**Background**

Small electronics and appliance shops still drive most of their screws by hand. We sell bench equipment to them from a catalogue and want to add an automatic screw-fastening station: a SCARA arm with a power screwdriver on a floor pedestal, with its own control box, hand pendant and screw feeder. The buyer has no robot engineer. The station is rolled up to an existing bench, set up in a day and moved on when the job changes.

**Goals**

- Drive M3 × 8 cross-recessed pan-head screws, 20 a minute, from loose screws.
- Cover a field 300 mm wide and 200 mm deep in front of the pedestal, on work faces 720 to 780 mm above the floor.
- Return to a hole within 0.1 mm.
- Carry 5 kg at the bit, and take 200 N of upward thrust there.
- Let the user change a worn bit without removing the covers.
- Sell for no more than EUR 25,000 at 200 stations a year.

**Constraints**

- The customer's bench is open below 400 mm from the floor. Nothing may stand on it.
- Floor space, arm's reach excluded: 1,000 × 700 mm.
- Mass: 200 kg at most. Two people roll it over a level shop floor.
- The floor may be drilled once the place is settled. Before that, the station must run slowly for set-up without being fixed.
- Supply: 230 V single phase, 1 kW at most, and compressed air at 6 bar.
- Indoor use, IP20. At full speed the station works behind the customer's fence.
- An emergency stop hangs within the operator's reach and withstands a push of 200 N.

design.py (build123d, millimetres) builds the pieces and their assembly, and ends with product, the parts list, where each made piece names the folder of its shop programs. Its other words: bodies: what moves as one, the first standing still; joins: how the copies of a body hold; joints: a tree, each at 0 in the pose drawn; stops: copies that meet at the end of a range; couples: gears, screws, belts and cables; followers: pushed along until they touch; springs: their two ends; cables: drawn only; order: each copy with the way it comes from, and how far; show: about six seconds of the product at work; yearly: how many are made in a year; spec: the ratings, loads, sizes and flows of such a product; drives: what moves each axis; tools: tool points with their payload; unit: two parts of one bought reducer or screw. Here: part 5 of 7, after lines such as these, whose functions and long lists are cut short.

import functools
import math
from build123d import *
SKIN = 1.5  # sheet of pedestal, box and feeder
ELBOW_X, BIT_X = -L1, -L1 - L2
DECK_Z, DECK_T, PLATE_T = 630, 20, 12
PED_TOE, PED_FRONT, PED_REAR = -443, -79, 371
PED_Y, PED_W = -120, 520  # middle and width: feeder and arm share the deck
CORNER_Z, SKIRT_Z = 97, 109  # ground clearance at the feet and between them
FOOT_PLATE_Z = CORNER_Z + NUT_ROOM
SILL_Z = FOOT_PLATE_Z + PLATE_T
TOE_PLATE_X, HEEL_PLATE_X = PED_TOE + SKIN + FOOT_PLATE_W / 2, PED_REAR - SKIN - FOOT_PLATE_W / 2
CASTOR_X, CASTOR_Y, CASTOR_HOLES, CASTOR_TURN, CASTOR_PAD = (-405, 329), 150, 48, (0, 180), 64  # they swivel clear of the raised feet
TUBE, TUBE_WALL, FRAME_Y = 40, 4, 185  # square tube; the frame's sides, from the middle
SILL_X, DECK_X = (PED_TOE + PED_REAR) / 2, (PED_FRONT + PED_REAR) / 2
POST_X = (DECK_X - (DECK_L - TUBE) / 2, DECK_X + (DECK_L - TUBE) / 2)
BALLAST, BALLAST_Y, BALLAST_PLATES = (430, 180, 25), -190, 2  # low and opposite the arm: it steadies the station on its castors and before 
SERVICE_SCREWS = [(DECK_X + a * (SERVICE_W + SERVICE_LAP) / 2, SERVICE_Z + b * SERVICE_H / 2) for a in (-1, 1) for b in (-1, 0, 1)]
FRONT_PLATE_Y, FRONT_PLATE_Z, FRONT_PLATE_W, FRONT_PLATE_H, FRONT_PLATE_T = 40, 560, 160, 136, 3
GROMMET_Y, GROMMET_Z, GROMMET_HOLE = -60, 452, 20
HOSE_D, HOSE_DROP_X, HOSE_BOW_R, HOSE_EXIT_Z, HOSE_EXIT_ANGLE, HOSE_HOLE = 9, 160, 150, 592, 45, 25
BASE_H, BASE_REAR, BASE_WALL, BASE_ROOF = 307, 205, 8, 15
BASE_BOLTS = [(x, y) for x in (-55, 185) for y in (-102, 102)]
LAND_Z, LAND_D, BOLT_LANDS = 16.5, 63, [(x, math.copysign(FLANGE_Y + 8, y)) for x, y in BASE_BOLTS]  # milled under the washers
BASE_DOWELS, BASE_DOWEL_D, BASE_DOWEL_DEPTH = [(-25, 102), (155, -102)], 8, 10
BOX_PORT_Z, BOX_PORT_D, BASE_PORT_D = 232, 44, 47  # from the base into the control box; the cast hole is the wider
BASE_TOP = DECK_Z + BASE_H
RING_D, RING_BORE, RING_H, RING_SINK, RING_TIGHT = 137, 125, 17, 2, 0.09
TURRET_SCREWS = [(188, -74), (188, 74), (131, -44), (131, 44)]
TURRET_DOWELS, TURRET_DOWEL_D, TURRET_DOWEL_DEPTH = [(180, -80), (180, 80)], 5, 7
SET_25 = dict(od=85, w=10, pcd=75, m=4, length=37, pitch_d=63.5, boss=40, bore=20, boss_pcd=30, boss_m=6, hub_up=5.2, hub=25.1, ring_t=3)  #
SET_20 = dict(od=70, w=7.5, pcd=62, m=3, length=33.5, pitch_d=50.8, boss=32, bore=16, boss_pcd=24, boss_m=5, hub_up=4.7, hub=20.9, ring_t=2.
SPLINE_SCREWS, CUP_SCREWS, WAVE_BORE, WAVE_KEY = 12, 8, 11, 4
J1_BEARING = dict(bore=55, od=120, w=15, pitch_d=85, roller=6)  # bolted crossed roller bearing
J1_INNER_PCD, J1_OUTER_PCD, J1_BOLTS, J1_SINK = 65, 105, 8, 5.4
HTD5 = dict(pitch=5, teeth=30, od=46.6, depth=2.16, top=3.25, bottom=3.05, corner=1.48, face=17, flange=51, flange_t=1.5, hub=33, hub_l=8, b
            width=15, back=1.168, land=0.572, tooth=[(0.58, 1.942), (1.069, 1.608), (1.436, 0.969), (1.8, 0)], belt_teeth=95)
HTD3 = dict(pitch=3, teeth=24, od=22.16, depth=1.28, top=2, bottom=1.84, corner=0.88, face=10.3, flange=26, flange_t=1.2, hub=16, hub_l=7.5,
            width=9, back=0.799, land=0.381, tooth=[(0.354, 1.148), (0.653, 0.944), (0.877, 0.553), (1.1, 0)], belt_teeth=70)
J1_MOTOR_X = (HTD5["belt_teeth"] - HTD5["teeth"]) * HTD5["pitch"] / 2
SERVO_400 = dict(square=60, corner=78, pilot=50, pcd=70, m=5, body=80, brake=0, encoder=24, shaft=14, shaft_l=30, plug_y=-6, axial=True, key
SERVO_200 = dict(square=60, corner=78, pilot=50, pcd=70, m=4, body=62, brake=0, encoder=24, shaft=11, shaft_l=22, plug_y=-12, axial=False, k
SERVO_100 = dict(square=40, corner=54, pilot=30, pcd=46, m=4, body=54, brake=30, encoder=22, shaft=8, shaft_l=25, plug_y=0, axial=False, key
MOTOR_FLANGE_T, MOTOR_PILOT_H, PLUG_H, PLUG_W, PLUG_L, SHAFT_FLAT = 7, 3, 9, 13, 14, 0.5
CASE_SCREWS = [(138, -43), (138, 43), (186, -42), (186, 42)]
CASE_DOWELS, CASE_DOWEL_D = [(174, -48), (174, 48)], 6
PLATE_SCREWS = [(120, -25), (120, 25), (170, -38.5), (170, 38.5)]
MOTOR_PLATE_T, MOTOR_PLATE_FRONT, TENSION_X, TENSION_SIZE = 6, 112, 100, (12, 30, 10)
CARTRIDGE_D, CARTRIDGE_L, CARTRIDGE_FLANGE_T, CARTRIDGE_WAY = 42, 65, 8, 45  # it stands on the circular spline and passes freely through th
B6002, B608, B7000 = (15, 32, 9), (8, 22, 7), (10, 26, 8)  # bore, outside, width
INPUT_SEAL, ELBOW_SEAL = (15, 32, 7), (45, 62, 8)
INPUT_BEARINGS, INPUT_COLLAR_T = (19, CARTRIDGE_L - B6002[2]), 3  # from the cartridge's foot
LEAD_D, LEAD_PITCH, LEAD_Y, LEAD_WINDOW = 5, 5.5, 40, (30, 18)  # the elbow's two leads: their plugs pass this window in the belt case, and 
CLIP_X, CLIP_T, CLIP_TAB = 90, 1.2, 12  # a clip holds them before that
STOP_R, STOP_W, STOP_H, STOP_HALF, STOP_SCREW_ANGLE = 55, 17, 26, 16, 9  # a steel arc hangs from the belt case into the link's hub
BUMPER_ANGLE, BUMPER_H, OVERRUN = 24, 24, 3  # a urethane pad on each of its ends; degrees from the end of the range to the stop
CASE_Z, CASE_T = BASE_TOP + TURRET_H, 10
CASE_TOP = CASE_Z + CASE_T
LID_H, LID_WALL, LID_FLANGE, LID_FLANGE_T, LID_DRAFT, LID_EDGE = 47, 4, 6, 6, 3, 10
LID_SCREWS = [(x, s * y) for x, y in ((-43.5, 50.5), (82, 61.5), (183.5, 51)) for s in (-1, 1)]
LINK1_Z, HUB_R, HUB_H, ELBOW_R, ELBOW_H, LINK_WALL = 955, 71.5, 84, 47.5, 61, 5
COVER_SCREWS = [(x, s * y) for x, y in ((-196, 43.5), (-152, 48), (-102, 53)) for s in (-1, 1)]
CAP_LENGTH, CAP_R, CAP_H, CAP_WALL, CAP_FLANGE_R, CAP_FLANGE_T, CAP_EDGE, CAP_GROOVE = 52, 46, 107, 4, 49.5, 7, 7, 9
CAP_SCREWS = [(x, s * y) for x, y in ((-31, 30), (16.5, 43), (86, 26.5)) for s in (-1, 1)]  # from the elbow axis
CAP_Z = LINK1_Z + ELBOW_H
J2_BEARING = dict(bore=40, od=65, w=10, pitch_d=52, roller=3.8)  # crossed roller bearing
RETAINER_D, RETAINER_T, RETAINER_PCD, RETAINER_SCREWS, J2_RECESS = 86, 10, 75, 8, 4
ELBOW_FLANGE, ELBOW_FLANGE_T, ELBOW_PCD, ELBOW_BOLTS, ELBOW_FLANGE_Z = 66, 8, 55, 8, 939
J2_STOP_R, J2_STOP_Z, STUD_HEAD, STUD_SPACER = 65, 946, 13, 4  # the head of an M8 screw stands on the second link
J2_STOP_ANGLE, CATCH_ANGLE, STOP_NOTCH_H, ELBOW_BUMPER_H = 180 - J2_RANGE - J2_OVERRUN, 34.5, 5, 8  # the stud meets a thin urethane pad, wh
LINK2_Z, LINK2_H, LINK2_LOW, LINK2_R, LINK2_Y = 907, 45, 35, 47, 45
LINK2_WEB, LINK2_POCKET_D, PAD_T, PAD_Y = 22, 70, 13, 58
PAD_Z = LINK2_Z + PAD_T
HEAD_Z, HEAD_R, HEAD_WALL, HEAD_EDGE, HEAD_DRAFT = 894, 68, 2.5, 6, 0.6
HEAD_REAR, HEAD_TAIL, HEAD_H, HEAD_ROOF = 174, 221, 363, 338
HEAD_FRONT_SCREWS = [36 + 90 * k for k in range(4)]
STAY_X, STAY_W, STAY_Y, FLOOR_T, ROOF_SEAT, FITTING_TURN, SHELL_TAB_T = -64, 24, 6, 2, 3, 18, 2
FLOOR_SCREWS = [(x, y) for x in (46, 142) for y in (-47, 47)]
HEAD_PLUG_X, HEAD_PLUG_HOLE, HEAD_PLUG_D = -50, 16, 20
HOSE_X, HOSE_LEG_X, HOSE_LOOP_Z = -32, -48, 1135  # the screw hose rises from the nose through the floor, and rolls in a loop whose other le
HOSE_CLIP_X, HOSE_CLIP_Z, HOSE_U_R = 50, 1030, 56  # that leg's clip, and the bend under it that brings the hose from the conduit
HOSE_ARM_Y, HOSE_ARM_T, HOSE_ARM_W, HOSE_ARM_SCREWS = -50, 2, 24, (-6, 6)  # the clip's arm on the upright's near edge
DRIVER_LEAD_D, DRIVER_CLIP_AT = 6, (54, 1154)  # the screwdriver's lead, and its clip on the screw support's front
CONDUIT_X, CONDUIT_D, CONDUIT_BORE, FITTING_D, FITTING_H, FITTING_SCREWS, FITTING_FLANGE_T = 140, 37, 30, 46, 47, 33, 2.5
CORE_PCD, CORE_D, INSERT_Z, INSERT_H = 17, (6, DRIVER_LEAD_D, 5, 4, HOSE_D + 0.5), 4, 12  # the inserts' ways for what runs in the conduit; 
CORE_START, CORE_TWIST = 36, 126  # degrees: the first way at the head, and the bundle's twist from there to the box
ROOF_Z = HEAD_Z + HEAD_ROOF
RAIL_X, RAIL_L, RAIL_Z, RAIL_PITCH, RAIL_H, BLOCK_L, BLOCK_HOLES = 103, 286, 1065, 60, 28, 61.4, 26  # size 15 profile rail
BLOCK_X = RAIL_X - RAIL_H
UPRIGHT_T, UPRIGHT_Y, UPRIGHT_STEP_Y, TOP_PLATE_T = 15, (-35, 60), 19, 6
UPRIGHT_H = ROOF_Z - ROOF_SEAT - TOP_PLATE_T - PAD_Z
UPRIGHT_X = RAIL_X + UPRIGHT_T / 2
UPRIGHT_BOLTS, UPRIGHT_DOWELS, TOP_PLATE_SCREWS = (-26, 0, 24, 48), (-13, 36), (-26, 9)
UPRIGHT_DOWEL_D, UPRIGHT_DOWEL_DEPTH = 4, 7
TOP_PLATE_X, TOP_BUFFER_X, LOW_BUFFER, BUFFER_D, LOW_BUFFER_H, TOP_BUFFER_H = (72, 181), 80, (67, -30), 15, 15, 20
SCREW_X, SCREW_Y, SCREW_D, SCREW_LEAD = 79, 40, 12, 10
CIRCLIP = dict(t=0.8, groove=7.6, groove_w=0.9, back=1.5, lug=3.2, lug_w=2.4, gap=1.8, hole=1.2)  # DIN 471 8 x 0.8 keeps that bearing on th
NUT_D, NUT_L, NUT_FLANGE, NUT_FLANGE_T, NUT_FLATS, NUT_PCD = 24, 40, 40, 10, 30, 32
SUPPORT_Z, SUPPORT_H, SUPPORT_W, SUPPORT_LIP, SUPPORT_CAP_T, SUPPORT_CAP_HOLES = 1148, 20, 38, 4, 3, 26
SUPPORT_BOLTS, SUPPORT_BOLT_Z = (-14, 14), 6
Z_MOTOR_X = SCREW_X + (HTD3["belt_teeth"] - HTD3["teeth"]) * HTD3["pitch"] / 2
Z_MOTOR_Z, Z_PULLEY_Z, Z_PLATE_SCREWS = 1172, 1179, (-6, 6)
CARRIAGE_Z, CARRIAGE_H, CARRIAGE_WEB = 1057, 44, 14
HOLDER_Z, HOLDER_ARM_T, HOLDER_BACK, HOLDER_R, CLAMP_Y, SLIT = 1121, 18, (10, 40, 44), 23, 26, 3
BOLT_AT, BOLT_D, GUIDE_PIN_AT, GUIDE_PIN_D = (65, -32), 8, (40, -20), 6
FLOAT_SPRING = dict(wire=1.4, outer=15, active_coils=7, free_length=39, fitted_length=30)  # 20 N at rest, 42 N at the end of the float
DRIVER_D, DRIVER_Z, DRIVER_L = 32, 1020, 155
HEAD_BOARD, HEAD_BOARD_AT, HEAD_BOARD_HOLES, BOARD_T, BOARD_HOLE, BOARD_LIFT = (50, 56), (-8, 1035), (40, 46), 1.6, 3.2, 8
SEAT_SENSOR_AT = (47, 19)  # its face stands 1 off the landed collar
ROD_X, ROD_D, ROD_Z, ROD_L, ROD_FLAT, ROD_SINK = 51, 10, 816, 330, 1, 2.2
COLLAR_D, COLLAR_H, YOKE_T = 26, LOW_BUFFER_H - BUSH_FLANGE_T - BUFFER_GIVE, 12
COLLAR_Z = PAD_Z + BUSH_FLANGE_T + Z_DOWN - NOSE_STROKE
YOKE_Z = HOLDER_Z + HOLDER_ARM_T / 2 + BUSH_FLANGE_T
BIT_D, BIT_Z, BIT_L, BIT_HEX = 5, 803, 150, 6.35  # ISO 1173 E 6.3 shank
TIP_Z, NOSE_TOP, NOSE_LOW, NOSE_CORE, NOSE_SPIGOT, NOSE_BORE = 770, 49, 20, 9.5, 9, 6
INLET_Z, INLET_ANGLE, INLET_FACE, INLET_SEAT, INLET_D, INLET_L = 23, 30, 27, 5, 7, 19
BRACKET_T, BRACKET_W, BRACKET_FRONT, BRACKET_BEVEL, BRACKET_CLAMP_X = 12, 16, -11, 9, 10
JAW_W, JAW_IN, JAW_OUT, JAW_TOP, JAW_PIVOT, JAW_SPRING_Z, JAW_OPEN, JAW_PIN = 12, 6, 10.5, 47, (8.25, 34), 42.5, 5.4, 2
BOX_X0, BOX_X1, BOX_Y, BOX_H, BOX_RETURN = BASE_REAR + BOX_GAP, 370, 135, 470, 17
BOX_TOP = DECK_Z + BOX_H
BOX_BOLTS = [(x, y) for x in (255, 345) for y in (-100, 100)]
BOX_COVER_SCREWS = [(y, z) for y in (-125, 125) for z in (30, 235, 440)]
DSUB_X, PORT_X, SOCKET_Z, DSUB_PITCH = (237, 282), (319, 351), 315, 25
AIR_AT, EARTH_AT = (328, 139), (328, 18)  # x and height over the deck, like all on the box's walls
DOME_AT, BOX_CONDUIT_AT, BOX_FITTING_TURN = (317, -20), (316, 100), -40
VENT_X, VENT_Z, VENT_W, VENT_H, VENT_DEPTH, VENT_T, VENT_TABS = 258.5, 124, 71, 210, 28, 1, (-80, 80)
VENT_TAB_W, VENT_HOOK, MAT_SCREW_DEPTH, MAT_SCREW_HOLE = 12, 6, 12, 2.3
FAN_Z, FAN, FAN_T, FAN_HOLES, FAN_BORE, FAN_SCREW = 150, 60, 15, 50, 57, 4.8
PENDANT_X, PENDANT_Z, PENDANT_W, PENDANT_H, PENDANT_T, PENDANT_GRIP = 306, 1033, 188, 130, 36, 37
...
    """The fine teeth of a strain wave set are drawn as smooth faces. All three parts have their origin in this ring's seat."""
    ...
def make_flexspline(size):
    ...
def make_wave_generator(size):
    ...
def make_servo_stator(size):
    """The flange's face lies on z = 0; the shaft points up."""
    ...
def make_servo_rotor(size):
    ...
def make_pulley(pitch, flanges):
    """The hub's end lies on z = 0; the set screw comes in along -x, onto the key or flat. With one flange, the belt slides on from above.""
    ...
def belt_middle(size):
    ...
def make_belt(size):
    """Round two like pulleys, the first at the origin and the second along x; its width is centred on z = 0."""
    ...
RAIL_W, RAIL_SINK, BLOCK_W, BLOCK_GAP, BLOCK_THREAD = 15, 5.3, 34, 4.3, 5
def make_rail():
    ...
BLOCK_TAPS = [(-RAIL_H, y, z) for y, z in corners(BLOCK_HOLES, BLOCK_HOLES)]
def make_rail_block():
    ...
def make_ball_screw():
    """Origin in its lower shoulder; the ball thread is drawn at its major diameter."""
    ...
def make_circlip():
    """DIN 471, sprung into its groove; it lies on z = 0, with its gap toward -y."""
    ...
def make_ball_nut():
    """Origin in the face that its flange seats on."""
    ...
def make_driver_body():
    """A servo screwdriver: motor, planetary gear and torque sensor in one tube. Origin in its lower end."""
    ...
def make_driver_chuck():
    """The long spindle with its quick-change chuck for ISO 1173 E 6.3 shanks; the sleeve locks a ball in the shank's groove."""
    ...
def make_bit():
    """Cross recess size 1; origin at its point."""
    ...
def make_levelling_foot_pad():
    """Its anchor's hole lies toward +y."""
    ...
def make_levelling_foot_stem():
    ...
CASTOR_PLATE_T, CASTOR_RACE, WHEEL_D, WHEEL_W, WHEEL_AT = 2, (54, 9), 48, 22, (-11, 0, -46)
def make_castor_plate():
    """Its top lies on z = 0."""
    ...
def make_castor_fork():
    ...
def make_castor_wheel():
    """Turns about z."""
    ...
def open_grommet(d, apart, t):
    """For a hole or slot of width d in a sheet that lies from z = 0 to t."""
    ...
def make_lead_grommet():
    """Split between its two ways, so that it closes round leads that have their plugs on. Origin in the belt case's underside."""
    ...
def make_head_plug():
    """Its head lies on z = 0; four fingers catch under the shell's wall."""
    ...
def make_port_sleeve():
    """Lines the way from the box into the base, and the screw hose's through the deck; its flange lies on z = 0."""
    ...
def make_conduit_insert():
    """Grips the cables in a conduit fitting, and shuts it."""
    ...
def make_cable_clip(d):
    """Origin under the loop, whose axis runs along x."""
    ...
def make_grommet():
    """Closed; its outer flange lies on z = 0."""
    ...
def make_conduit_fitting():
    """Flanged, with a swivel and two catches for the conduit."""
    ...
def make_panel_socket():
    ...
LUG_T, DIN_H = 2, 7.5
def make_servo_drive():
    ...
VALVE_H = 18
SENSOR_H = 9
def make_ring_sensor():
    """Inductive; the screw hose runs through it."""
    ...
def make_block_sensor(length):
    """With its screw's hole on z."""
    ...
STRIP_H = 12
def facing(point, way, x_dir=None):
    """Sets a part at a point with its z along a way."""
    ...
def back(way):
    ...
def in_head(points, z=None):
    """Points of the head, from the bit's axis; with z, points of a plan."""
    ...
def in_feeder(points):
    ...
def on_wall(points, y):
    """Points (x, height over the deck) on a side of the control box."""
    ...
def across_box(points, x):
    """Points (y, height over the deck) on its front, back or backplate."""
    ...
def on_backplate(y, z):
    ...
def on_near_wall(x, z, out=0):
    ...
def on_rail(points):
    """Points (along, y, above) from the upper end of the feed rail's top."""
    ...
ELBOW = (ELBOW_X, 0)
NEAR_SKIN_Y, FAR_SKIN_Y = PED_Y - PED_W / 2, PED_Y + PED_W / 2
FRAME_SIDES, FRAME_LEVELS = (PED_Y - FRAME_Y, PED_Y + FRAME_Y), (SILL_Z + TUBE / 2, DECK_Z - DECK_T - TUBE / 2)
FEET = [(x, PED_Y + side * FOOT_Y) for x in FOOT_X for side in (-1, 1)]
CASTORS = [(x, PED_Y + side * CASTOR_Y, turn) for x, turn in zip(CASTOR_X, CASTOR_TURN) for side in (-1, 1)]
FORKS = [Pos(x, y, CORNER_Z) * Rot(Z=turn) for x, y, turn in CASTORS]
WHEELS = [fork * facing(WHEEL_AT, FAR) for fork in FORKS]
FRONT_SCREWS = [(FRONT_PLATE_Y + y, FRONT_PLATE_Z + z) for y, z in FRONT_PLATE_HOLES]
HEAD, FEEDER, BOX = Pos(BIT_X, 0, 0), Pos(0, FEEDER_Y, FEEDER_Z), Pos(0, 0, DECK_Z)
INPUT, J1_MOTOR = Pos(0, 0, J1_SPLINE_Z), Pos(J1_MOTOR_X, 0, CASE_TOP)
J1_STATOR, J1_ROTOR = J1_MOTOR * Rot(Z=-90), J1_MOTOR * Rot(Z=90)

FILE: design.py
J1_PULLEYS = [Pos(0, 0, J1_PULLEY_Z), Pos(J1_MOTOR_X, 0, J1_PULLEY_Z) * Rot(Z=90)]
J2_SET, J2_ROTOR = Pos(ELBOW_X, 0, J2_SPLINE_Z), facing((ELBOW_X, 0, CAP_Z), DOWN, RIGHT)
J2_STATOR = J2_ROTOR * Rot(Z=45)
HALF_TOOTH = Rot(Z=180 / HTD3["teeth"])
Z_MOTOR, BALL_SCREW = HEAD * Pos(Z_MOTOR_X, SCREW_Y, Z_MOTOR_Z), HEAD * Pos(SCREW_X, SCREW_Y, 0)
Z_PULLEYS = [HEAD * Pos(x, SCREW_Y, Z_PULLEY_Z) * HALF_TOOTH for x in (SCREW_X, Z_MOTOR_X)]
TOP_PLATE_Z, HOLDER_TOP = PAD_Z + UPRIGHT_H, HOLDER_Z + HOLDER_ARM_T / 2
SPRING_NUT_Z = HOLDER_TOP + FLOAT_SPRING["fitted_length"]
Z_TOP = TOP_PLATE_Z - TOP_BUFFER_H - HOLDER_Z - BLOCK_L / 2
NOSE = HEAD * Pos(0, 0, TIP_Z)
HEAD_BOARD_X = RAIL_X + UPRIGHT_T + BOARD_LIFT
IO_BOARD_Y = BOX_Y - BOARD_LIFT
VENT = on_near_wall(VENT_X, VENT_Z, VENT_DEPTH)
PENDANT = on_near_wall(PENDANT_X, PENDANT_Z - DECK_Z, HANGER_GAP + HANGER_T)
CHUTE = FEEDER * Pos(CHUTE_TOP[0], 0, CHUTE_TOP[1]) * Rot(Y=CHUTE_SLOPE)
BLADE = CHUTE * Pos(BLADE_PIVOT[0], 0, BLADE_PIVOT[1]) * Rot(Y=-BLADE_LIFT)
BLADE_MOTOR = FEEDER * facing((ECCENTRIC_AT[0], WEB_Y + WEB_T / 2, ECCENTRIC_AT[1]), NEAR, RIGHT)
ECCENTRIC = BLADE_MOTOR * Pos(0, 0, WEB_Y + (WEB_T - BLADE_T) / 2) * Rot(Z=ECCENTRIC_TURN)
GATE = CHUTE * Pos(DISC_ALONG, 0, -GATE_FLOOR - DISC_GAP)  # each step along the screws' way is a step down
SEPARATOR, GATE_TOP = GATE * Pos(0, 0, POCKET_Z + DISC_GAP), GATE_H + COVER_T
J1_CUP_TOP, J2_CUP_TOP = J1_CUP_Z + cup_boss_t(SET_25), J2_CUP_Z + cup_boss_t(SET_20)
FLOOR_Z = LINK2_Z - FLOOR_T

CLIPS = [Pos(CLIP_X, LEAD_Y, CASE_TOP), HEAD * facing((HOSE_CLIP_X, HOSE_ARM_Y - HOSE_ARM_T, HOSE_CLIP_Z), NEAR, UP),
         HEAD * facing((SCREW_X - SUPPORT_W / 2, DRIVER_CLIP_AT[0] - CLIP_TAB, DRIVER_CLIP_AT[1]), LEFT, DOWN)]
CLIP_D = (2 * LEAD_D, HOSE_D, DRIVER_LEAD_D)
SHEATH = Pos(BOX_CONDUIT_AT[0], SHEATH_Y, BOX_TOP)


def spot(place, *point):
    """A point of a placed part."""
    return tuple(round(v, 3) for v in (place * Pos(*point)).position)


def on_gate(points, z):
    """Points of the escapement's plan, z above its underside."""
    return [spot(GATE, x, y, z) for x, y in points]


def keyed(place, d, key, z):
    return place * Pos(d / 2 - 0.6 * key, 0, z)


def set_screw(pulley, size, length):
    """Its place and its way in, onto the key or flat."""
    tip = size["bore"] / 2 + (0.4 * size["key"] or -SHAFT_FLAT)
    return [spot(pulley, tip + length, 0, size["hub_l"] / 2)], spot(Location((0, 0, 0), pulley.orientation), *LEFT)


# Each fastener: its standard, where it bears, and the way it goes in. In the arm, the head and the feeder, screws go in with medium thread locker.
FASTENERS = {
    "Castor screw": ("ISO4762 M6x20", level([p for x in CASTOR_X for p in castor_screws(x)], CORNER_Z - CASTOR_PLATE_T, 0, PED_Y), UP),
    "Foot washer": ("ISO7089 M14", level(FEET, FOOT_PLATE_Z), UP),
    "Foot nut": ("ISO4035 M14", level(FEET, FOOT_PLATE_Z - 2.5), UP),
    "Front plate nut": ("CLINCH M4", [(PED_FRONT + SKIN, y, z) for y, z in FRONT_SCREWS], LEFT),
    "Front plate screw": ("ISO7380 M4x8", [(PED_FRONT - FRONT_PLATE_T, y, z) for y, z in FRONT_SCREWS], RIGHT),
    "Service cover nut": ("CLINCH M4", [(x, FAR_SKIN_Y - SKIN, z) for x, z in SERVICE_SCREWS], FAR),
    "Service cover screw": ("ISO7380 M4x8", [(x, FAR_SKIN_Y + SKIN, z) for x, z in SERVICE_SCREWS], NEAR),
    "Base dowel": (f"ISO2338 {BASE_DOWEL_D}x20", level(BASE_DOWELS, DECK_Z - 11), DOWN),
    "Base washer": ("wedge lock washer M10", level(BASE_BOLTS, DECK_Z + LAND_Z), DOWN),
    "Base bolt": ("ISO4762 M10x35", level(BASE_BOLTS, DECK_Z + LAND_Z + 2.5), DOWN),
    # Shoulder
    "Post dowel": ("ISO2338 4x12", level(POST_DOWEL, BASE_TOP - RING_SINK - 7), DOWN),
    "Inner ring screw": ("ISO4762 M5x30", level(bolt_circle(J1_INNER_PCD, J1_BOLTS), BASE_TOP - BASE_ROOF), UP),
    "Outer ring screw": ("ISO4762 M5x20", level(bolt_circle(J1_OUTER_PCD, J1_BOLTS, 22.5), J1_BEARING_Z + J1_SINK), UP),
    "Shoulder cup screw": ("ISO4762 M6x16", level(bolt_circle(SET_25["boss_pcd"], CUP_SCREWS), J1_CUP_TOP + SET_25["ring_t"]), DOWN),
    "Shoulder spline screw": ("ISO4762 M4x30", level(bolt_circle(SET_25["pcd"], SPLINE_SCREWS), CARTRIDGE_Z + CARTRIDGE_FLANGE_T), DOWN),
    "Shoulder O-ring": ("ORING 82x1.5", level(AXIS, CARTRIDGE_Z + 3), UP),
    "Shoulder wave washer": ("large washer M4", level(AXIS, J1_SPLINE_Z), UP),
    "Shoulder wave screw": ("ISO4762 M4x10", level(AXIS, J1_SPLINE_Z - 1), UP),
    "Turret dowel": (f"ISO2338 {TURRET_DOWEL_D}x12", level(TURRET_DOWELS, BASE_TOP - 6), DOWN),
    "Turret screw": ("ISO4762 M6x25", level(TURRET_SCREWS, BASE_TOP - BASE_ROOF), UP),
    "Case dowel": (f"ISO2338 {CASE_DOWEL_D}x16", level(CASE_DOWELS, CASE_Z - 7), DOWN),
    "Case screw": ("ISO4762 M5x16", level(CASE_SCREWS, CASE_TOP - 5.5), DOWN),
    "Stop block screw": ("ISO7380 M8x25", level(STOP_SCREWS, CASE_TOP), DOWN),
    "Input pulley set screw": ("ISO4026 M5x6", *set_screw(J1_PULLEYS[0], HTD5, 6)),
    "Input pulley washer": ("large washer M6", level(AXIS, J1_PULLEY_TOP), DOWN),
    "Input pulley screw": ("ISO7380 M6x12", level(AXIS, J1_PULLEY_TOP + 2.5), DOWN),
    "Shoulder motor screw": ("ISO4762 M5x12", level(bolt_circle(SERVO_400["pcd"], 4, 45), CASE_TOP - MOTOR_FLANGE_T, J1_MOTOR_X), UP),
    "Motor pulley set screw": ("ISO4026 M5x6", *set_screw(J1_PULLEYS[1], HTD5, 6)),
    "Motor plate washer": ("ISO7089 M5", level(PLATE_SCREWS, CASE_TOP + MOTOR_PLATE_T), DOWN),
    "Motor plate screw": ("ISO4762 M5x16", level(PLATE_SCREWS, CASE_TOP + MOTOR_PLATE_T + 1), DOWN),
    "Cable clip screw": ("ISO7380 M4x10", [spot(CLIPS[0], 0, -CLIP_TAB, 2 * CLIP_T)], DOWN),
    "Tension block screw": ("ISO4762 M4x16", level(TENSION_SCREWS, CASE_TOP + TENSION_SIZE[2]), DOWN),
    "Tension nut": ("ISO4032 M4", [(TENSION_X - TENSION_SIZE[0] / 2, 0, CASE_TOP + 4)], RIGHT),
    "Tension screw": ("ISO4762 M4x25", [(MOTOR_PLATE_FRONT - 25, 0, CASE_TOP + 4)], RIGHT),
    "Belt lid screw": ("ISO4762 M4x12", level(LID_SCREWS, CASE_TOP + LID_FLANGE_T), DOWN),
    # Elbow
    "Link cover screw": ("ISO7380 M3x8", level(COVER_SCREWS, LINK1_Z - SKIN), UP),
    "Retainer screw": ("ISO4762 M4x12", level(bolt_circle(RETAINER_PCD, RETAINER_SCREWS, 22.5, ELBOW), J2_BEARING_Z - RETAINER_T + 4.5), UP),
    "Elbow cup screw": ("ISO4762 M5x16", level(bolt_circle(SET_20["boss_pcd"], CUP_SCREWS, 0, ELBOW), J2_CUP_TOP + SET_20["ring_t"]), DOWN),
    "Elbow O-ring": ("ORING 67x1.5", level([ELBOW], J2_SPLINE_Z + SET_20["w"] + 3), UP),
    "Elbow spline screw": ("ISO4762 M3x25", level(bolt_circle(SET_20["pcd"], SPLINE_SCREWS, 15, ELBOW), CAP_Z - 3.5), DOWN),
    "Elbow wave washer": ("large washer M4", level([ELBOW], J2_SPLINE_Z), UP),
    "Elbow wave screw": ("ISO4762 M4x10", level([ELBOW], J2_SPLINE_Z - 1), UP),
    "Elbow motor screw": ("ISO4762 M4x12", level(bolt_circle(SERVO_200["pcd"], 4, 0, ELBOW), CAP_Z + MOTOR_FLANGE_T), DOWN),
    "Elbow cap screw": ("ISO4762 M3x12", level(CAP_SCREWS, CAP_Z + CAP_FLANGE_T, ELBOW_X), DOWN),
    "Elbow dowel": (f"ISO2338 {ELBOW_DOWEL_D}x12", level(ELBOW_DOWEL, ELBOW_FLANGE_Z - ELBOW_DOWEL_DEPTH, ELBOW_X), DOWN),
    "Stop stud": ("ISO4762 M8x25", [(ELBOW_X - J2_STOP_R, 0, J2_STOP_Z + STUD_SPACER)], DOWN),
    "Stud spacer": ("spacer washer M8", [(ELBOW_X - J2_STOP_R, 0, J2_STOP_Z)], DOWN),
    "Catch screw": ("ISO4762 M8x12", level(CATCHES, LINK1_Z + STOP_NOTCH_H), UP),
    "Elbow flange screw": ("ISO4762 M5x16", level(bolt_circle(ELBOW_PCD, ELBOW_BOLTS, 0, ELBOW), LINK2_Z + LINK2_WEB), UP),
    # Head
    "Upright dowel": (f"ISO2338 {UPRIGHT_DOWEL_D}x12", in_head([(UPRIGHT_X, y) for y in UPRIGHT_DOWELS], PAD_Z - 6), DOWN),
    "Upright bolt": ("ISO4762 M6x20", in_head([(UPRIGHT_X, y) for y in UPRIGHT_BOLTS], LINK2_Z + 6.5), UP),
    "Rail screw": ("ISO4762 M4x20", in_head([(RAIL_X - RAIL_W + RAIL_SINK, 0, z) for z in RAIL_SCREWS]), RIGHT),
    "Carriage screw": ("ISO4762 M4x14", in_head([(BLOCK_X - CARRIAGE_WEB + 4.5, y, CARRIAGE_Z + z) for _, y, z in BLOCK_TAPS]), RIGHT),
    "Holder screw": ("ISO4762 M4x14", in_head([(BLOCK_X - HOLDER_BACK[0], y, HOLDER_Z + z) for _, y, z in BLOCK_TAPS]), RIGHT),
    "Ball nut screw": ("ISO4762 M4x16", in_head(NUT_SCREWS, BOLT_Z + NUT_FLANGE_T), DOWN),
    "Support bolt": ("ISO4762 M5x25", in_head([(RAIL_X + UPRIGHT_T, SCREW_Y + y, SUPPORT_Z + SUPPORT_BOLT_Z) for y in SUPPORT_BOLTS]), LEFT),
    "Support cap screw": ("ISO4762 M3x8", in_head(corners(SUPPORT_CAP_HOLES, SUPPORT_CAP_HOLES, (SCREW_X, SCREW_Y)), SUPPORT_Z + SUPPORT_H + SUPPORT_CAP_T), DOWN),
    "Bearing nut": ("bearing nut with locking screw M10x1", in_head([(SCREW_X, SCREW_Y)], SUPPORT_Z + SUPPORT_H), DOWN),
    "Screw pulley set screw": ("ISO4026 M4x4", *set_screw(Z_PULLEYS[0], HTD3, 4)),
    "Slide pulley set screw": ("ISO4026 M4x4", *set_screw(Z_PULLEYS[1], HTD3, 4)),
    "Slide motor screw": ("ISO4762 M4x12", in_head(bolt_circle(SERVO_100["pcd"], 4, 45, (Z_MOTOR_X, SCREW_Y)), Z_MOTOR_Z - MOTOR_FLANGE_T), UP),
    "Slide plate washer": ("ISO7089 M4", in_head([(UPRIGHT_X, SCREW_Y + y) for y in Z_PLATE_SCREWS], Z_MOTOR_Z + MOTOR_PLATE_T), DOWN),
    "Slide plate screw": ("ISO4762 M4x16", in_head([(UPRIGHT_X, SCREW_Y + y) for y in Z_PLATE_SCREWS], Z_MOTOR_Z + MOTOR_PLATE_T + 0.8), DOWN),
    "Spring lock nut": ("ISO4035 M8", in_head([BOLT_AT], SPRING_NUT_Z + 4), DOWN),
    "Driver clamp screw": ("ISO4762 M5x20", in_head([(15 - HOLDER_R, CLAMP_Y, HOLDER_Z)]), RIGHT),
    "Collar set screw": ("ISO4026 M4x8", in_head([(ROD_X - ROD_D / 2 + ROD_FLAT - 8, 0, COLLAR_Z + COLLAR_H / 2)]), RIGHT),
    "Yoke set screw": ("ISO4026 M5x8", in_head([(ROD_X - ROD_D / 2 + ROD_FLAT - 8, 0, YOKE_Z + YOKE_T / 2)]), RIGHT),
    "Guide pin": ("ISO2338 6x70", in_head([GUIDE_PIN_AT], YOKE_Z + YOKE_T - 70), DOWN),
    "Guide pin set screw": ("ISO4026 M4x4", in_head([(GUIDE_PIN_AT[0], GUIDE_PIN_AT[1] - GUIDE_PIN_D / 2 - 4, YOKE_Z + YOKE_T / 2)]), FAR),
    "Bracket screw": ("ISO7380 M4x12", in_head([(ROD_X + ROD_D / 2 - 2.2, 0, BRACKET_Z + BRACKET_T / 2)]), LEFT),
    "Nose clamp screw": ("ISO4762 M3x14", in_head([(BRACKET_CLAMP_X, 1.5 - BRACKET_W / 2, BRACKET_Z + BRACKET_T / 2)]), FAR),
    "Jaw pin": (f"ISO2338 {JAW_PIN}x20", in_head([(-10, side * JAW_PIVOT[0], TIP_Z + JAW_PIVOT[1]) for side in (1, -1)]), LEFT),
    "Top plate screw": ("ISO10642 M4x14", in_head([(UPRIGHT_X, y) for y in TOP_PLATE_SCREWS], TOP_PLATE_Z + TOP_PLATE_T), DOWN),
    "Head board post": ("hexagon post M3x8", in_head([(RAIL_X + UPRIGHT_T, y, z) for y, z in corners(*HEAD_BOARD_HOLES, HEAD_BOARD_AT)]), LEFT),
    "Head board screw": ("ISO7380 M3x6", in_head([(HEAD_BOARD_X + BOARD_T, y, z) for y, z in corners(*HEAD_BOARD_HOLES, HEAD_BOARD_AT)]), LEFT),
    "Seat sensor screw": ("ISO4762 M3x16", in_head([SEAT_SENSOR_AT], PAD_Z + SENSOR_H), DOWN),
    "Ring sensor screw": ("ISO7380 M3x8", in_head(RING_SENSOR_SCREWS, FLOOR_Z), UP),
    "Hose arm nut": ("CLINCH M4", in_head([(HOSE_CLIP_X + CLIP_TAB, HOSE_ARM_Y, HOSE_CLIP_Z)]), NEAR),
    "Hose arm screw": ("ISO7380 M4x8", in_head([(UPRIGHT_X, UPRIGHT_Y[0] - HOSE_ARM_T, HOSE_CLIP_Z + z) for z in HOSE_ARM_SCREWS]), FAR),
    "Hose clip screw": ("ISO7380 M4x8", [spot(CLIPS[1], 0, -CLIP_TAB, 2 * CLIP_T)], FAR),
    "Driver clip screw": ("ISO7380 M4x8", [spot(CLIPS[2], 0, -CLIP_TAB, 2 * CLIP_T)], RIGHT),
    "Stay nut": ("CLINCH M3", in_head([(STAY_X + FLOOR_T, y, HEAD_Z + z) for z in HEAD_FRONT_SCREWS for y in (-STAY_Y, STAY_Y)]), LEFT),
    "Head floor screw": ("ISO7380 M4x8", in_head(FLOOR_SCREWS[:2], FLOOR_Z), UP),
    "Shell tab screw": ("ISO7380 M4x10", in_head(FLOOR_SCREWS[2:], FLOOR_Z - SHELL_TAB_T), UP),
    "Shell screw": ("ISO7380 M3x8", in_head([(-HEAD_R, y, HEAD_Z + z) for z in HEAD_FRONT_SCREWS for y in (-STAY_Y, STAY_Y)]), RIGHT),
    "Head fitting screw": ("ISO4762 M4x10", in_head(FITTING_AT, ROOF_Z + FITTING_FLANGE_T), DOWN),
    # Control box
    "Box bolt": ("ISO4762 M6x10", level(BOX_BOLTS, DECK_Z + SKIN), DOWN),
    "Backplate standoff": ("STANDOFF M4x6", across_box(BACKPLATE_SCREWS, BOX_X0), LEFT),
    "Backplate screw": ("ISO7380 M4x8", across_box(BACKPLATE_SCREWS, BACKPLATE_X), LEFT),
    "Gear screw": ("ISO7380 M4x6", across_box(GEAR_SCREWS[:-2], BACKPLATE_X + LUG_T), LEFT),
    "DIN rail screw": ("ISO7380 M4x6", across_box(GEAR_SCREWS[-2:], BACKPLATE_X + 1), LEFT),
    "Box cover nut": ("CLINCH M4", across_box(BOX_COVER_SCREWS, BOX_X1 - 2 * SKIN), RIGHT),
    "Box cover screw": ("ISO7380 M4x8", across_box(BOX_COVER_SCREWS, BOX_X1), LEFT),
    "Roof nut": ("CLINCH M4", level(BOX_FITTING_SCREWS + HANGER_TOP_SCREWS, BOX_TOP - SKIN), UP),
    "Box fitting screw": ("ISO7380 M4x8", level(BOX_FITTING_SCREWS, BOX_TOP + FITTING_FLANGE_T), DOWN),
    "Hanger screw": ("ISO7380 M4x8", level(HANGER_TOP_SCREWS, BOX_TOP + HANGER_T), DOWN),
    "Pendant screw": ("shoulder screw M3x5", on_wall(PENDANT_STUDS, -BOX_Y - HANGER_GAP - HANGER_T), NEAR),
    "Hanger standoff": ("STANDOFF M3x4", on_wall(HANGER_WALL_SCREWS, SKIN - BOX_Y), FAR),
    "Hanger wall screw": ("ISO10642 M3x6", on_wall(HANGER_WALL_SCREWS, -BOX_Y - HANGER_GAP - HANGER_T), FAR),
    "Beacon nut": ("lock nut M16x1.5", level([DOME_AT], BOX_TOP - SKIN), UP),
    "Socket nut": ("lock nut M16x1.5", on_wall([(x, SOCKET_Z) for x in PORT_X] + [AIR_AT], SKIN - BOX_Y), NEAR),
    "Pendant socket nut": ("lock nut M16x1.5", on_wall([PENDANT_SOCKET_AT], BOX_Y - SKIN), FAR),
    "Jack post": ("jack post M3x5", on_wall(DSUB_SCREWS, -BOX_Y - 1), FAR),
    "Jack post nut": ("ISO4032 M3", on_wall(DSUB_SCREWS, SKIN - BOX_Y), NEAR),
    "Earth washer": ("ISO7089 M6", on_wall([EARTH_AT], -BOX_Y), FAR),
    "Earth screw": ("ISO7380 M6x16", on_wall([EARTH_AT], -BOX_Y - 1.6), FAR),
    "Earth lock washer": ("toothed lock washer M6", on_wall([EARTH_AT], SKIN - BOX_Y), NEAR),
    "Earth nut": ("ISO4032 M6", on_wall([EARTH_AT], SKIN + 0.7 - BOX_Y), NEAR),
    "Earth lug nut": ("ISO4032 M6", on_wall([EARTH_AT], SKIN + 0.7 + NUTS["ISO4032 M6"][1] - BOX_Y), NEAR),
    "Fan screw": (f"TAPPING {FAN_SCREW}x13", on_wall(corners(FAN_HOLES, FAN_HOLES, (VENT_X, FAN_Z)), -BOX_Y), FAR),
    "Mat screw": ("TAPPING 2.9x6.5", [spot(VENT, 0, -VENT_H / 2, -MAT_SCREW_DEPTH)], UP),
    "Latch screw": ("ISO7380 M3x5", on_wall(LATCH_SCREWS, SKIN - BOX_Y), NEAR),
    "Inlet screw": ("ISO7380 M3x8", on_wall(INLET_SCREWS, BOX_Y + 3), NEAR),
    "Inlet nut": ("CLINCH M3", on_wall(INLET_SCREWS, BOX_Y - SKIN), FAR),
    "Board standoff": ("STANDOFF M3x8", on_wall(corners(*IO_BOARD_HOLES, IO_BOARD_AT), BOX_Y), FAR),
    "IO board screw": ("ISO7380 M3x6", on_wall(corners(*IO_BOARD_HOLES, IO_BOARD_AT), IO_BOARD_Y - BOARD_T), FAR),
    "Valve standoff": ("STANDOFF M3x8", level(DUMP_VALVE_SCREWS, DECK_Z), DOWN),
    "Dump valve screw": ("ISO4762 M3x25", level(DUMP_VALVE_SCREWS, DECK_Z + BOARD_LIFT + VALVE_H), DOWN),
    # Feeder
    "Feeder foot screw": ("ISO7380 M5x12", in_feeder(level(FEEDER_FEET, -5)), UP),
    "Web bolt": ("ISO4762 M4x16", in_feeder([(x, WEB_Y, 0) for x in WEB_BOLTS]), UP),
    "Blade motor screw": ("ISO10642 M3x12", [spot(BLADE_MOTOR, x, y, WEB_T) for x, y in GEAR_MOTOR_HOLES], FAR),
    "Eccentric set screw": ("ISO4026 M4x5", [spot(ECCENTRIC, 0, GEAR_SHAFT_D / 2 - SHAFT_FLAT + 5, ECCENTRIC_SCREW_Z)], tuple(-ECCENTRIC.y_axis.direction)),
    "Pivot screw": (f"ISO7379 {PIVOT_D}x{PIVOT_L}", [spot(BLADE, 0, CHUTE_W / 2, 0)], FAR),
    "Feed rail screw": ("ISO4762 M3x16", on_rail([(u, -CHUTE_W / 2, -CHUTE_SCREW_DEPTH) for u in CHUTE_SCREWS]), FAR),
    "Retaining plate screw": ("ISO7380 M3x6", on_rail([(u, WEB_Y, HEAD_ROOM + SKIN) for u in GUARD_SCREWS]), back(CHUTE_UP)),
    "Disc motor screw": ("ISO7380 M3x8", on_gate(corners(STEPPER_HOLES, STEPPER_HOLES), POCKET_Z - 2), back(CHUTE_UP)),

    "Disc set screw": ("ISO4026 M3x6", [spot(SEPARATOR, SHAFT_FLAT - STEPPER_SHAFT / 2 - 6, 0, DISC_SCREW_Z)], CHUTE_WAY),
    "Tongue screw": ("ISO10642 M4x12", on_rail([(u, CHUTE_W / 2 + WEB_T + TONGUE_T, -TONGUE_SCREW_DEPTH) for u in TONGUE_SCREWS]), NEAR),
    "Brush screw": ("ISO7380 M3x8", on_rail([(HOPPER_END + HOPPER_WALL, 0, HEAD_ROOM + BRUSH_UP)]), back(CHUTE_WAY)),
    "Escapement screw": ("ISO4762 M4x12", on_gate(GATE_SCREWS, GATE_TOP), back(CHUTE_UP)),
    "Light sensor washer": ("ISO7089 M3", on_gate(LIGHT_SENSOR_SCREWS, GATE_TOP + SENSOR_H), back(CHUTE_UP)),
    "Light sensor screw": ("ISO4762 M3x14", on_gate(LIGHT_SENSOR_SCREWS, GATE_TOP + SENSOR_H + 0.5), back(CHUTE_UP)),
    "Blow valve screw": ("ISO4762 M3x25", in_feeder(level(BLOW_VALVE_SCREWS, FEEDER_BED_T + VALVE_H)), DOWN),
    "Strip screw": ("ISO7380 M3x16", in_feeder(level(STRIP_SCREWS, FEEDER_BED_T + STRIP_H)), DOWN),
    "Feeder top nut": ("lock nut M16x1.5", in_feeder([*level([FEEDER_LAMP_AT, FEEDER_BUTTON_AT], FEEDER_H - SKIN), (*REGULATOR_AT, FEEDER_LEDGE - SKIN)]), UP),
    "Feeder switch nut": ("lock nut M16x1.5", in_feeder([(FEEDER_END - SKIN, *FEEDER_SWITCH_AT)]), RIGHT),
    "Lid grip screw": ("ISO7380 M4x8", in_feeder([(*LID_GRIP_AT, FEEDER_H)]), UP),
    "Lid sensor screw": ("ISO7380 M3x16", in_feeder([(*LID_SENSOR_AT, FEEDER_H)]), DOWN),
    "Lid sensor nut": ("ISO4032 M3", in_feeder([(*LID_SENSOR_AT, FEEDER_H - SKIN - SENSOR_H)]), UP),
    "Track cover nut": ("CLINCH M4", in_feeder([(FEEDER_END - SKIN, y, z) for y, z in TRACK_SCREWS]), RIGHT),
    "Track cover screw": ("ISO7380 M4x8", in_feeder([(FEEDER_END + SKIN, y, z) for y, z in TRACK_SCREWS]), LEFT),
    "Far hopper screw": ("TAPPING 2.9x9.5", in_feeder([(x, FEEDER_W / 2, z) for x, z in HOPPER_SCREWS]), NEAR),
    "Near hopper screw": ("TAPPING 2.9x9.5", in_feeder([(x, -FEEDER_W / 2, z) for x, z in HOPPER_SCREWS]), FAR),
    "Far side screw": ("ISO7380 M3x8", in_feeder([(x, FEEDER_W / 2, z) for x, z in FEEDER_SIDE_SCREWS]), NEAR),
    "Near side screw": ("ISO7380 M3x8", in_feeder([(x, -FEEDER_W / 2, z) for x, z in FEEDER_SIDE_SCREWS]), FAR),
}


def seats(name):
    _, points, way = FASTENERS[name]
    return [facing(p, back(way), FAR if way in (LEFT, RIGHT) else None) for p in points]


def fastener(name):
    return make_standard(FASTENERS[name][0])


if __name__ == "__main__":
    assembly = Compound(children=[
        *[Pos(SILL_X, y, FRAME_LEVELS[0]) * make_sill_tube() for y in FRAME_SIDES],  # Sill tube
        *[Pos(DECK_X, y, FRAME_LEVELS[1]) * make_deck_tube() for y in FRAME_SIDES],  # Deck tube
        *[Pos(x, y, sum(FRAME_LEVELS) / 2) * Rot(Y=90 if x < DECK_X else -90) * make_post_tube() for x in POST_X for y in FRAME_SIDES],  # Post tube
        *[facing((x, PED_Y, z), DOWN, FAR) * make_cross_tube() for z in FRAME_LEVELS for x in POST_X],  # Cross tube
        Pos(TOE_PLATE_X, PED_Y, FOOT_PLATE_Z) * make_toe_plate(),  # Toe plate-1
        Pos(HEEL_PLATE_X, PED_Y, FOOT_PLATE_Z) * make_heel_plate(),  # Heel plate-1
        *[Pos(x, y, CORNER_Z) * make_castor_pad() for x, y, _ in CASTORS],  # Castor pad
        Pos(0, 0, DECK_Z) * make_deck(),  # Deck-1
        *[Pos(DECK_X, BALLAST_Y, SILL_Z + TUBE + k * BALLAST[2]) * make_ballast_plate() for k in range(BALLAST_PLATES)],  # Ballast plate
        Pos(0, NEAR_SKIN_Y, 0) * make_near_skin(),  # Near skin-1
        Pos(0, FAR_SKIN_Y - SKIN, 0) * make_far_skin(),  # Far skin-1
        Pos(0, PED_Y, 0) * make_front_skin(),  # Front skin-1
        Pos(PED_REAR - SKIN, PED_Y, CORNER_Z) * make_rear_skin(),  # Rear skin-1
        Pos(PED_FRONT, FRONT_PLATE_Y, FRONT_PLATE_Z) * make_front_plate(),  # Front plate-1
        Pos(0, FAR_SKIN_Y, 0) * make_service_cover(),  # Service cover-1
        facing((PED_FRONT, GROMMET_Y, GROMMET_Z), LEFT) * make_grommet(),  # Grommet-1
        facing((HOSE_DROP_X, FAR_SKIN_Y - SKIN, HOSE_EXIT_Z), FAR) * open_grommet(HOSE_HOLE, 0, SKIN),  # Skin grommet-1
        *[Pos(x, y, 0) * Rot(Z=180 * (y < PED_Y)) * make_levelling_foot_pad() for x, y in FEET],  # Foot pad
        *[Pos(x, y, 0) * make_levelling_foot_stem() for x, y in FEET],  # Foot stem
        *[Pos(x, y, CORNER_Z) * make_castor_plate() for x, y, _ in CASTORS],  # Castor plate
        *[place * make_castor_fork() for place in FORKS],  # Castor fork
        *[place * make_castor_wheel() for place in WHEELS],  # Castor wheel
        Pos(0, 0, DECK_Z) * make_base(),  # Base-1
        Pos(0, 0, BASE_TOP - RING_SINK) * make_shoulder_ring(),  # Shoulder ring-1
        Pos(0, 0, BASE_TOP - RING_SINK) * make_shoulder_post(),  # Shoulder post-1
        Pos(0, 0, J1_BEARING_Z) * make_roller_inner_ring(J1_BEARING),  # Shoulder bearing inner ring-1
        Pos(0, 0, J1_BEARING_Z) * make_roller_outer_ring(J1_BEARING),  # Shoulder bearing outer ring-1
        INPUT * make_flexspline(SET_25),  # Shoulder flexspline-1
        INPUT * make_circular_spline(SET_25),  # Shoulder circular spline-1
        INPUT * make_wave_generator(SET_25),  # Shoulder wave generator-1
        Pos(0, 0, J1_CUP_TOP) * make_shoulder_cup_washer(),  # Shoulder cup washer-1
        facing((0, 0, CARTRIDGE_Z + CARTRIDGE_FLANGE_T + INPUT_SEAL[2]), DOWN) * make_lip_seal(INPUT_SEAL),  # Input seal-1
        INPUT * make_input_shaft(),  # Input shaft-1
        *[place * make_key(WAVE_KEY, 10) for place in (keyed(INPUT, WAVE_BORE, WAVE_KEY, INPUT_KEYS[0][3]), keyed(J2_ROTOR, WAVE_BORE, WAVE_KEY, SERVO_200["keyway"][2]))],  # Wave key
        *[keyed(place, HTD5["bore"], HTD5["key"], 9) * make_key(HTD5["key"], 16) for place in J1_PULLEYS],  # Pulley key
        Pos(0, 0, CARTRIDGE_Z) * make_cartridge(),  # Cartridge-1
        *[Pos(0, 0, CARTRIDGE_Z + z) * make_ball_outer_ring(B6002) for z in INPUT_BEARINGS],  # Input bearing outer ring
        *[Pos(0, 0, CARTRIDGE_Z + z) * make_ball_inner_ring(B6002) for z in INPUT_BEARINGS],  # Input bearing inner ring
        Pos(0, 0, CARTRIDGE_Z + INPUT_BEARINGS[0] + B6002[2]) * make_bearing_spacer(),  # Bearing spacer-1
        Pos(0, 0, CARTRIDGE_Z + CARTRIDGE_L) * make_pulley_spacer(),  # Pulley spacer-1
        J1_PULLEYS[0] * make_pulley(5, 1),  # Input pulley-1
        J1_PULLEYS[1] * make_pulley(5, 2),  # Shoulder pulley-1
        Pos(0, 0, J1_PULLEY_Z + belt_middle(HTD5)) * make_belt(HTD5),  # Shoulder belt-1
        J1_STATOR * make_servo_stator(SERVO_400),  # Shoulder motor stator-1
        J1_ROTOR * make_servo_rotor(SERVO_400),  # Shoulder motor rotor-1
        Pos(0, 0, BASE_TOP) * make_turret(),  # Turret-1
        Pos(0, 0, CASE_Z) * make_belt_case(),  # Belt case-1
        Pos(0, 0, CASE_Z) * make_stop_block(),  # Stop block-1
        *[Pos(0, 0, CASE_Z - STOP_H) * Rot(Z=turn) * make_bumper() for turn in (STOP_HALF, -STOP_HALF - BUMPER_ANGLE)],  # Bumper
        Pos(0, 0, CASE_TOP) * make_motor_plate(),  # Motor plate-1
        Pos(TENSION_X, 0, CASE_TOP) * make_tension_block(),  # Tension block-1
        Pos(0, LEAD_Y, CASE_Z) * make_lead_grommet(),  # Lead grommet-1
        CLIPS[0] * make_cable_clip(CLIP_D[0]),  # Cable clip-1
        Pos(0, 0, CASE_TOP) * make_belt_lid(),  # Belt lid-1
        Pos(0, 0, LINK1_Z) * make_link_one(),  # Link one-1
        Pos(0, 0, LINK1_Z) * make_link_cover(),  # Link cover-1
        *[facing((*a, LINK1_Z + STOP_NOTCH_H), DOWN, Vector(b) - Vector(a)) * make_elbow_bumper() for a, b in zip(CATCHES, STUD_STOPS)],  # Elbow bumper
        Pos(ELBOW_X, 0, J2_BEARING_Z) * make_roller_outer_ring(J2_BEARING),  # Elbow bearing outer ring-1
        Pos(ELBOW_X, 0, J2_BEARING_Z) * make_roller_inner_ring(J2_BEARING),  # Elbow bearing inner ring-1
        Pos(ELBOW_X, 0, J2_BEARING_Z - RETAINER_T) * make_elbow_retainer(),  # Elbow retainer-1
        Pos(ELBOW_X, 0, J2_BEARING_Z - RETAINER_T) * make_lip_seal(ELBOW_SEAL),  # Elbow seal-1
        Pos(ELBOW_X, 0, ELBOW_FLANGE_Z) * make_elbow_hub(),  # Elbow hub-1
        Pos(ELBOW_X, 0, J2_CUP_Z - CLAMP_DISC_T) * make_clamp_disc(),  # Clamp disc-1
        J2_SET * make_flexspline(SET_20),  # Elbow flexspline-1
        J2_SET * Rot(Z=15) * make_circular_spline(SET_20),  # Elbow circular spline-1
        J2_SET * make_wave_generator(SET_20),  # Elbow wave generator-1
        Pos(ELBOW_X, 0, J2_CUP_TOP) * make_elbow_cup_washer(),  # Elbow cup washer-1
        J2_SET * Pos(0, 0, SET_20["w"]) * make_elbow_adapter(),  # Elbow adapter-1
        Pos(ELBOW_X, 0, J2_WAVE_TOP) * make_wave_spacer(),  # Wave spacer-1
        J2_STATOR * make_servo_stator(SERVO_200),  # Elbow motor stator-1
        J2_ROTOR * make_servo_rotor(SERVO_200),  # Elbow motor rotor-1
        Pos(ELBOW_X, 0, CAP_Z) * make_elbow_cap(),  # Elbow cap-1
        Pos(ELBOW_X, 0, LINK2_Z) * make_link_two(),  # Link two-1
        HEAD * Pos(RAIL_X, 0, PAD_Z) * make_upright(),  # Upright-1
        HEAD * Pos(RAIL_X, 0, RAIL_Z) * make_rail(),  # Rail-1
        *[HEAD * Pos(RAIL_X, 0, z) * make_rail_block() for z in (CARRIAGE_Z, HOLDER_Z)],  # Rail block
        HEAD * Pos(0, 0, CARRIAGE_Z) * make_carriage(),  # Carriage-1
        BALL_SCREW * Pos(0, 0, PAD_Z) * HALF_TOOTH * make_ball_screw(),  # Ball screw-1
        BALL_SCREW * Pos(0, 0, BOLT_Z) * make_ball_nut(),  # Ball nut-1
        BALL_SCREW * Pos(0, 0, PAD_Z - B608[2]) * make_ball_outer_ring(B608),  # Foot bearing outer ring-1
        BALL_SCREW * Pos(0, 0, PAD_Z - B608[2]) * make_ball_inner_ring(B608),  # Foot bearing inner ring-1
        BALL_SCREW * Pos(0, 0, PAD_Z - B608[2] - CIRCLIP["t"]) * make_circlip(),  # Foot bearing circlip-1
        BALL_SCREW * Pos(0, 0, SUPPORT_Z) * make_screw_support(),  # Screw support-1
        *[BALL_SCREW * Pos(0, 0, SUPPORT_Z + SUPPORT_LIP + k * B7000[2]) * make_ball_outer_ring(B7000) for k in range(2)],  # Thrust bearing outer ring
        *[BALL_SCREW * Pos(0, 0, SUPPORT_Z + SUPPORT_LIP + k * B7000[2]) * make_ball_inner_ring(B7000) for k in range(2)],  # Thrust bearing inner ring
        BALL_SCREW * Pos(0, 0, SUPPORT_Z + SUPPORT_H) * make_support_cap(),  # Support cap-1
        Z_PULLEYS[0] * make_pulley(3, 1),  # Screw pulley-1
        Z_PULLEYS[1] * make_pulley(3, 2),  # Slide pulley-1
        BALL_SCREW * Pos(0, 0, Z_PULLEY_Z + belt_middle(HTD3)) * make_belt(HTD3),  # Slide belt-1
        Z_MOTOR * make_slide_motor_plate(),  # Slide motor plate-1
        Z_MOTOR * make_servo_stator(SERVO_100),  # Slide motor stator-1
        Z_MOTOR * HALF_TOOTH * make_servo_rotor(SERVO_100),  # Slide motor rotor-1
        HEAD * Pos(*LOW_BUFFER, PAD_Z) * make_buffer(BUFFER_D, LOW_BUFFER_H, 4),  # Lower buffer-1
        HEAD * facing((TOP_BUFFER_X, 0, TOP_PLATE_Z), DOWN) * make_buffer(BUFFER_D, TOP_BUFFER_H, 4),  # Upper buffer-1
        HEAD * Pos(0, 0, TOP_PLATE_Z) * make_top_plate(),  # Top plate-1
        HEAD * Pos(*BOLT_AT, BOLT_Z) * make_guide_bolt(),  # Guide bolt-1
        HEAD * Pos(*BOLT_AT, HOLDER_TOP) * make_float_spring(),  # Float spring-1
        HEAD * Pos(*BOLT_AT, SPRING_NUT_Z) * make_spring_nut(),  # Spring nut-1
        HEAD * Pos(0, 0, HOLDER_Z) * make_driver_holder(),  # Driver holder-1
        HEAD * Pos(0, 0, DRIVER_Z) * Rot(Z=90) * make_driver_body(),  # Screwdriver-1
        HEAD * Pos(0, 0, DRIVER_Z) * make_driver_chuck(),  # Screwdriver chuck-1
        HEAD * Pos(0, 0, BIT_Z) * make_bit(),  # Bit-1
        *[HEAD * Pos(ROD_X, 0, z) * make_bush() for z in (PAD_Z, HOLDER_TOP)],  # Rod bush
        HEAD * Pos(ROD_X, 0, ROD_Z) * make_guide_rod(),  # Guide rod-1
        HEAD * Pos(ROD_X, 0, COLLAR_Z) * make_rod_collar(),  # Rod collar-1
        HEAD * Pos(ROD_X, 0, COLLAR_Z + COLLAR_H) * make_nose_spring(),  # Nose spring-1
        HEAD * Pos(ROD_X, 0, YOKE_Z) * make_rod_yoke(),  # Rod yoke-1
        HEAD * Pos(0, 0, BRACKET_Z) * make_nose_bracket(),  # Nose bracket-1
        NOSE * make_nose(),  # Nose-1
        *[NOSE * Rot(Z=turn) * make_jaw() for turn in (0, 180)],  # Jaw
        *[NOSE * facing((0, side * NOSE_CORE / 2, JAW_SPRING_Z), (0, side, 0)) * make_jaw_spring() for side in (1, -1)],  # Jaw spring
        *[place * make_hose_stub() for place in (NOSE * facing(on_inlet(INLET_FACE - INLET_SEAT), INLET_WAY), GATE * facing((*DROP_AT, INLET_SEAT), DOWN))],  # Hose stub
        HEAD * facing((HEAD_BOARD_X, *HEAD_BOARD_AT), RIGHT, FAR) * make_head_board(),  # Head board-1
        HEAD * Pos(*SEAT_SENSOR_AT, PAD_Z) * make_block_sensor(18),  # Seat sensor-1
        HEAD * Pos(HOSE_X, 0, LINK2_Z) * make_ring_sensor(),  # Ring sensor-1
        HEAD * Pos(HOSE_X, 0, FLOOR_Z) * make_hose_guide(),  # Hose guide-1
        HEAD * Pos(0, 0, HOSE_CLIP_Z) * make_hose_arm(),  # Hose arm-1
        CLIPS[1] * make_cable_clip(CLIP_D[1]),  # Hose clip-1
        CLIPS[2] * make_cable_clip(CLIP_D[2]),  # Driver clip-1
        HEAD * Pos(0, 0, LINK2_Z) * make_head_floor(),  # Head floor-1
        HEAD * Pos(0, 0, HEAD_Z) * make_near_shell(),  # Near shell-1
        HEAD * Pos(0, 0, HEAD_Z) * make_far_shell(),  # Far shell-1
        HEAD * Pos(HEAD_PLUG_X, 0, HEAD_Z + HEAD_H) * make_head_plug(),  # Head plug-1

        *[place * make_conduit_fitting() for place in (HEAD * Pos(CONDUIT_X, 0, ROOF_Z) * Rot(Z=FITTING_TURN), Pos(*BOX_CONDUIT_AT, BOX_TOP) * Rot(Z=BOX_FITTING_TURN))],  # Conduit fitting
        *[place * make_conduit_insert() for place in (HEAD * Pos(CONDUIT_X, 0, ROOF_Z + INSERT_Z), Pos(*BOX_CONDUIT_AT, BOX_TOP + INSERT_Z + INSERT_H) * Rot(Y=180) * Rot(Z=CORE_TWIST))],  # Conduit insert
        BOX * make_box_shell(),  # Box shell-1
        SHEATH * make_hose_sheath(),  # Hose sheath-1
        BOX * make_box_floor(),  # Box floor-1
        Pos(0, 0, BOX_TOP - SKIN) * make_box_roof(),  # Box roof-1
        BOX * Pos(BOX_X1 - SKIN, 0, 0) * make_box_cover(),  # Box cover-1
        BOX * Pos(BACKPLATE_X, 0, 0) * make_backplate(),  # Backplate-1
        *[place * make_port_sleeve() for place in (on_backplate(0, BOX_PORT_Z), Pos(HOSE_DROP_X, FEEDER_Y, DECK_Z))],  # Port sleeve
        facing(*on_wall([PENDANT_SOCKET_AT], BOX_Y), FAR, LEFT) * make_panel_socket(),  # Pendant socket-1
        *[on_backplate(y, DRIVE_Z) * make_servo_drive() for y in DRIVE_Y[1:4]],  # Servo drive
        on_backplate(DRIVE_Y[4], DRIVE_Z) * make_servo_drive(),  # Screwdriver controller-1
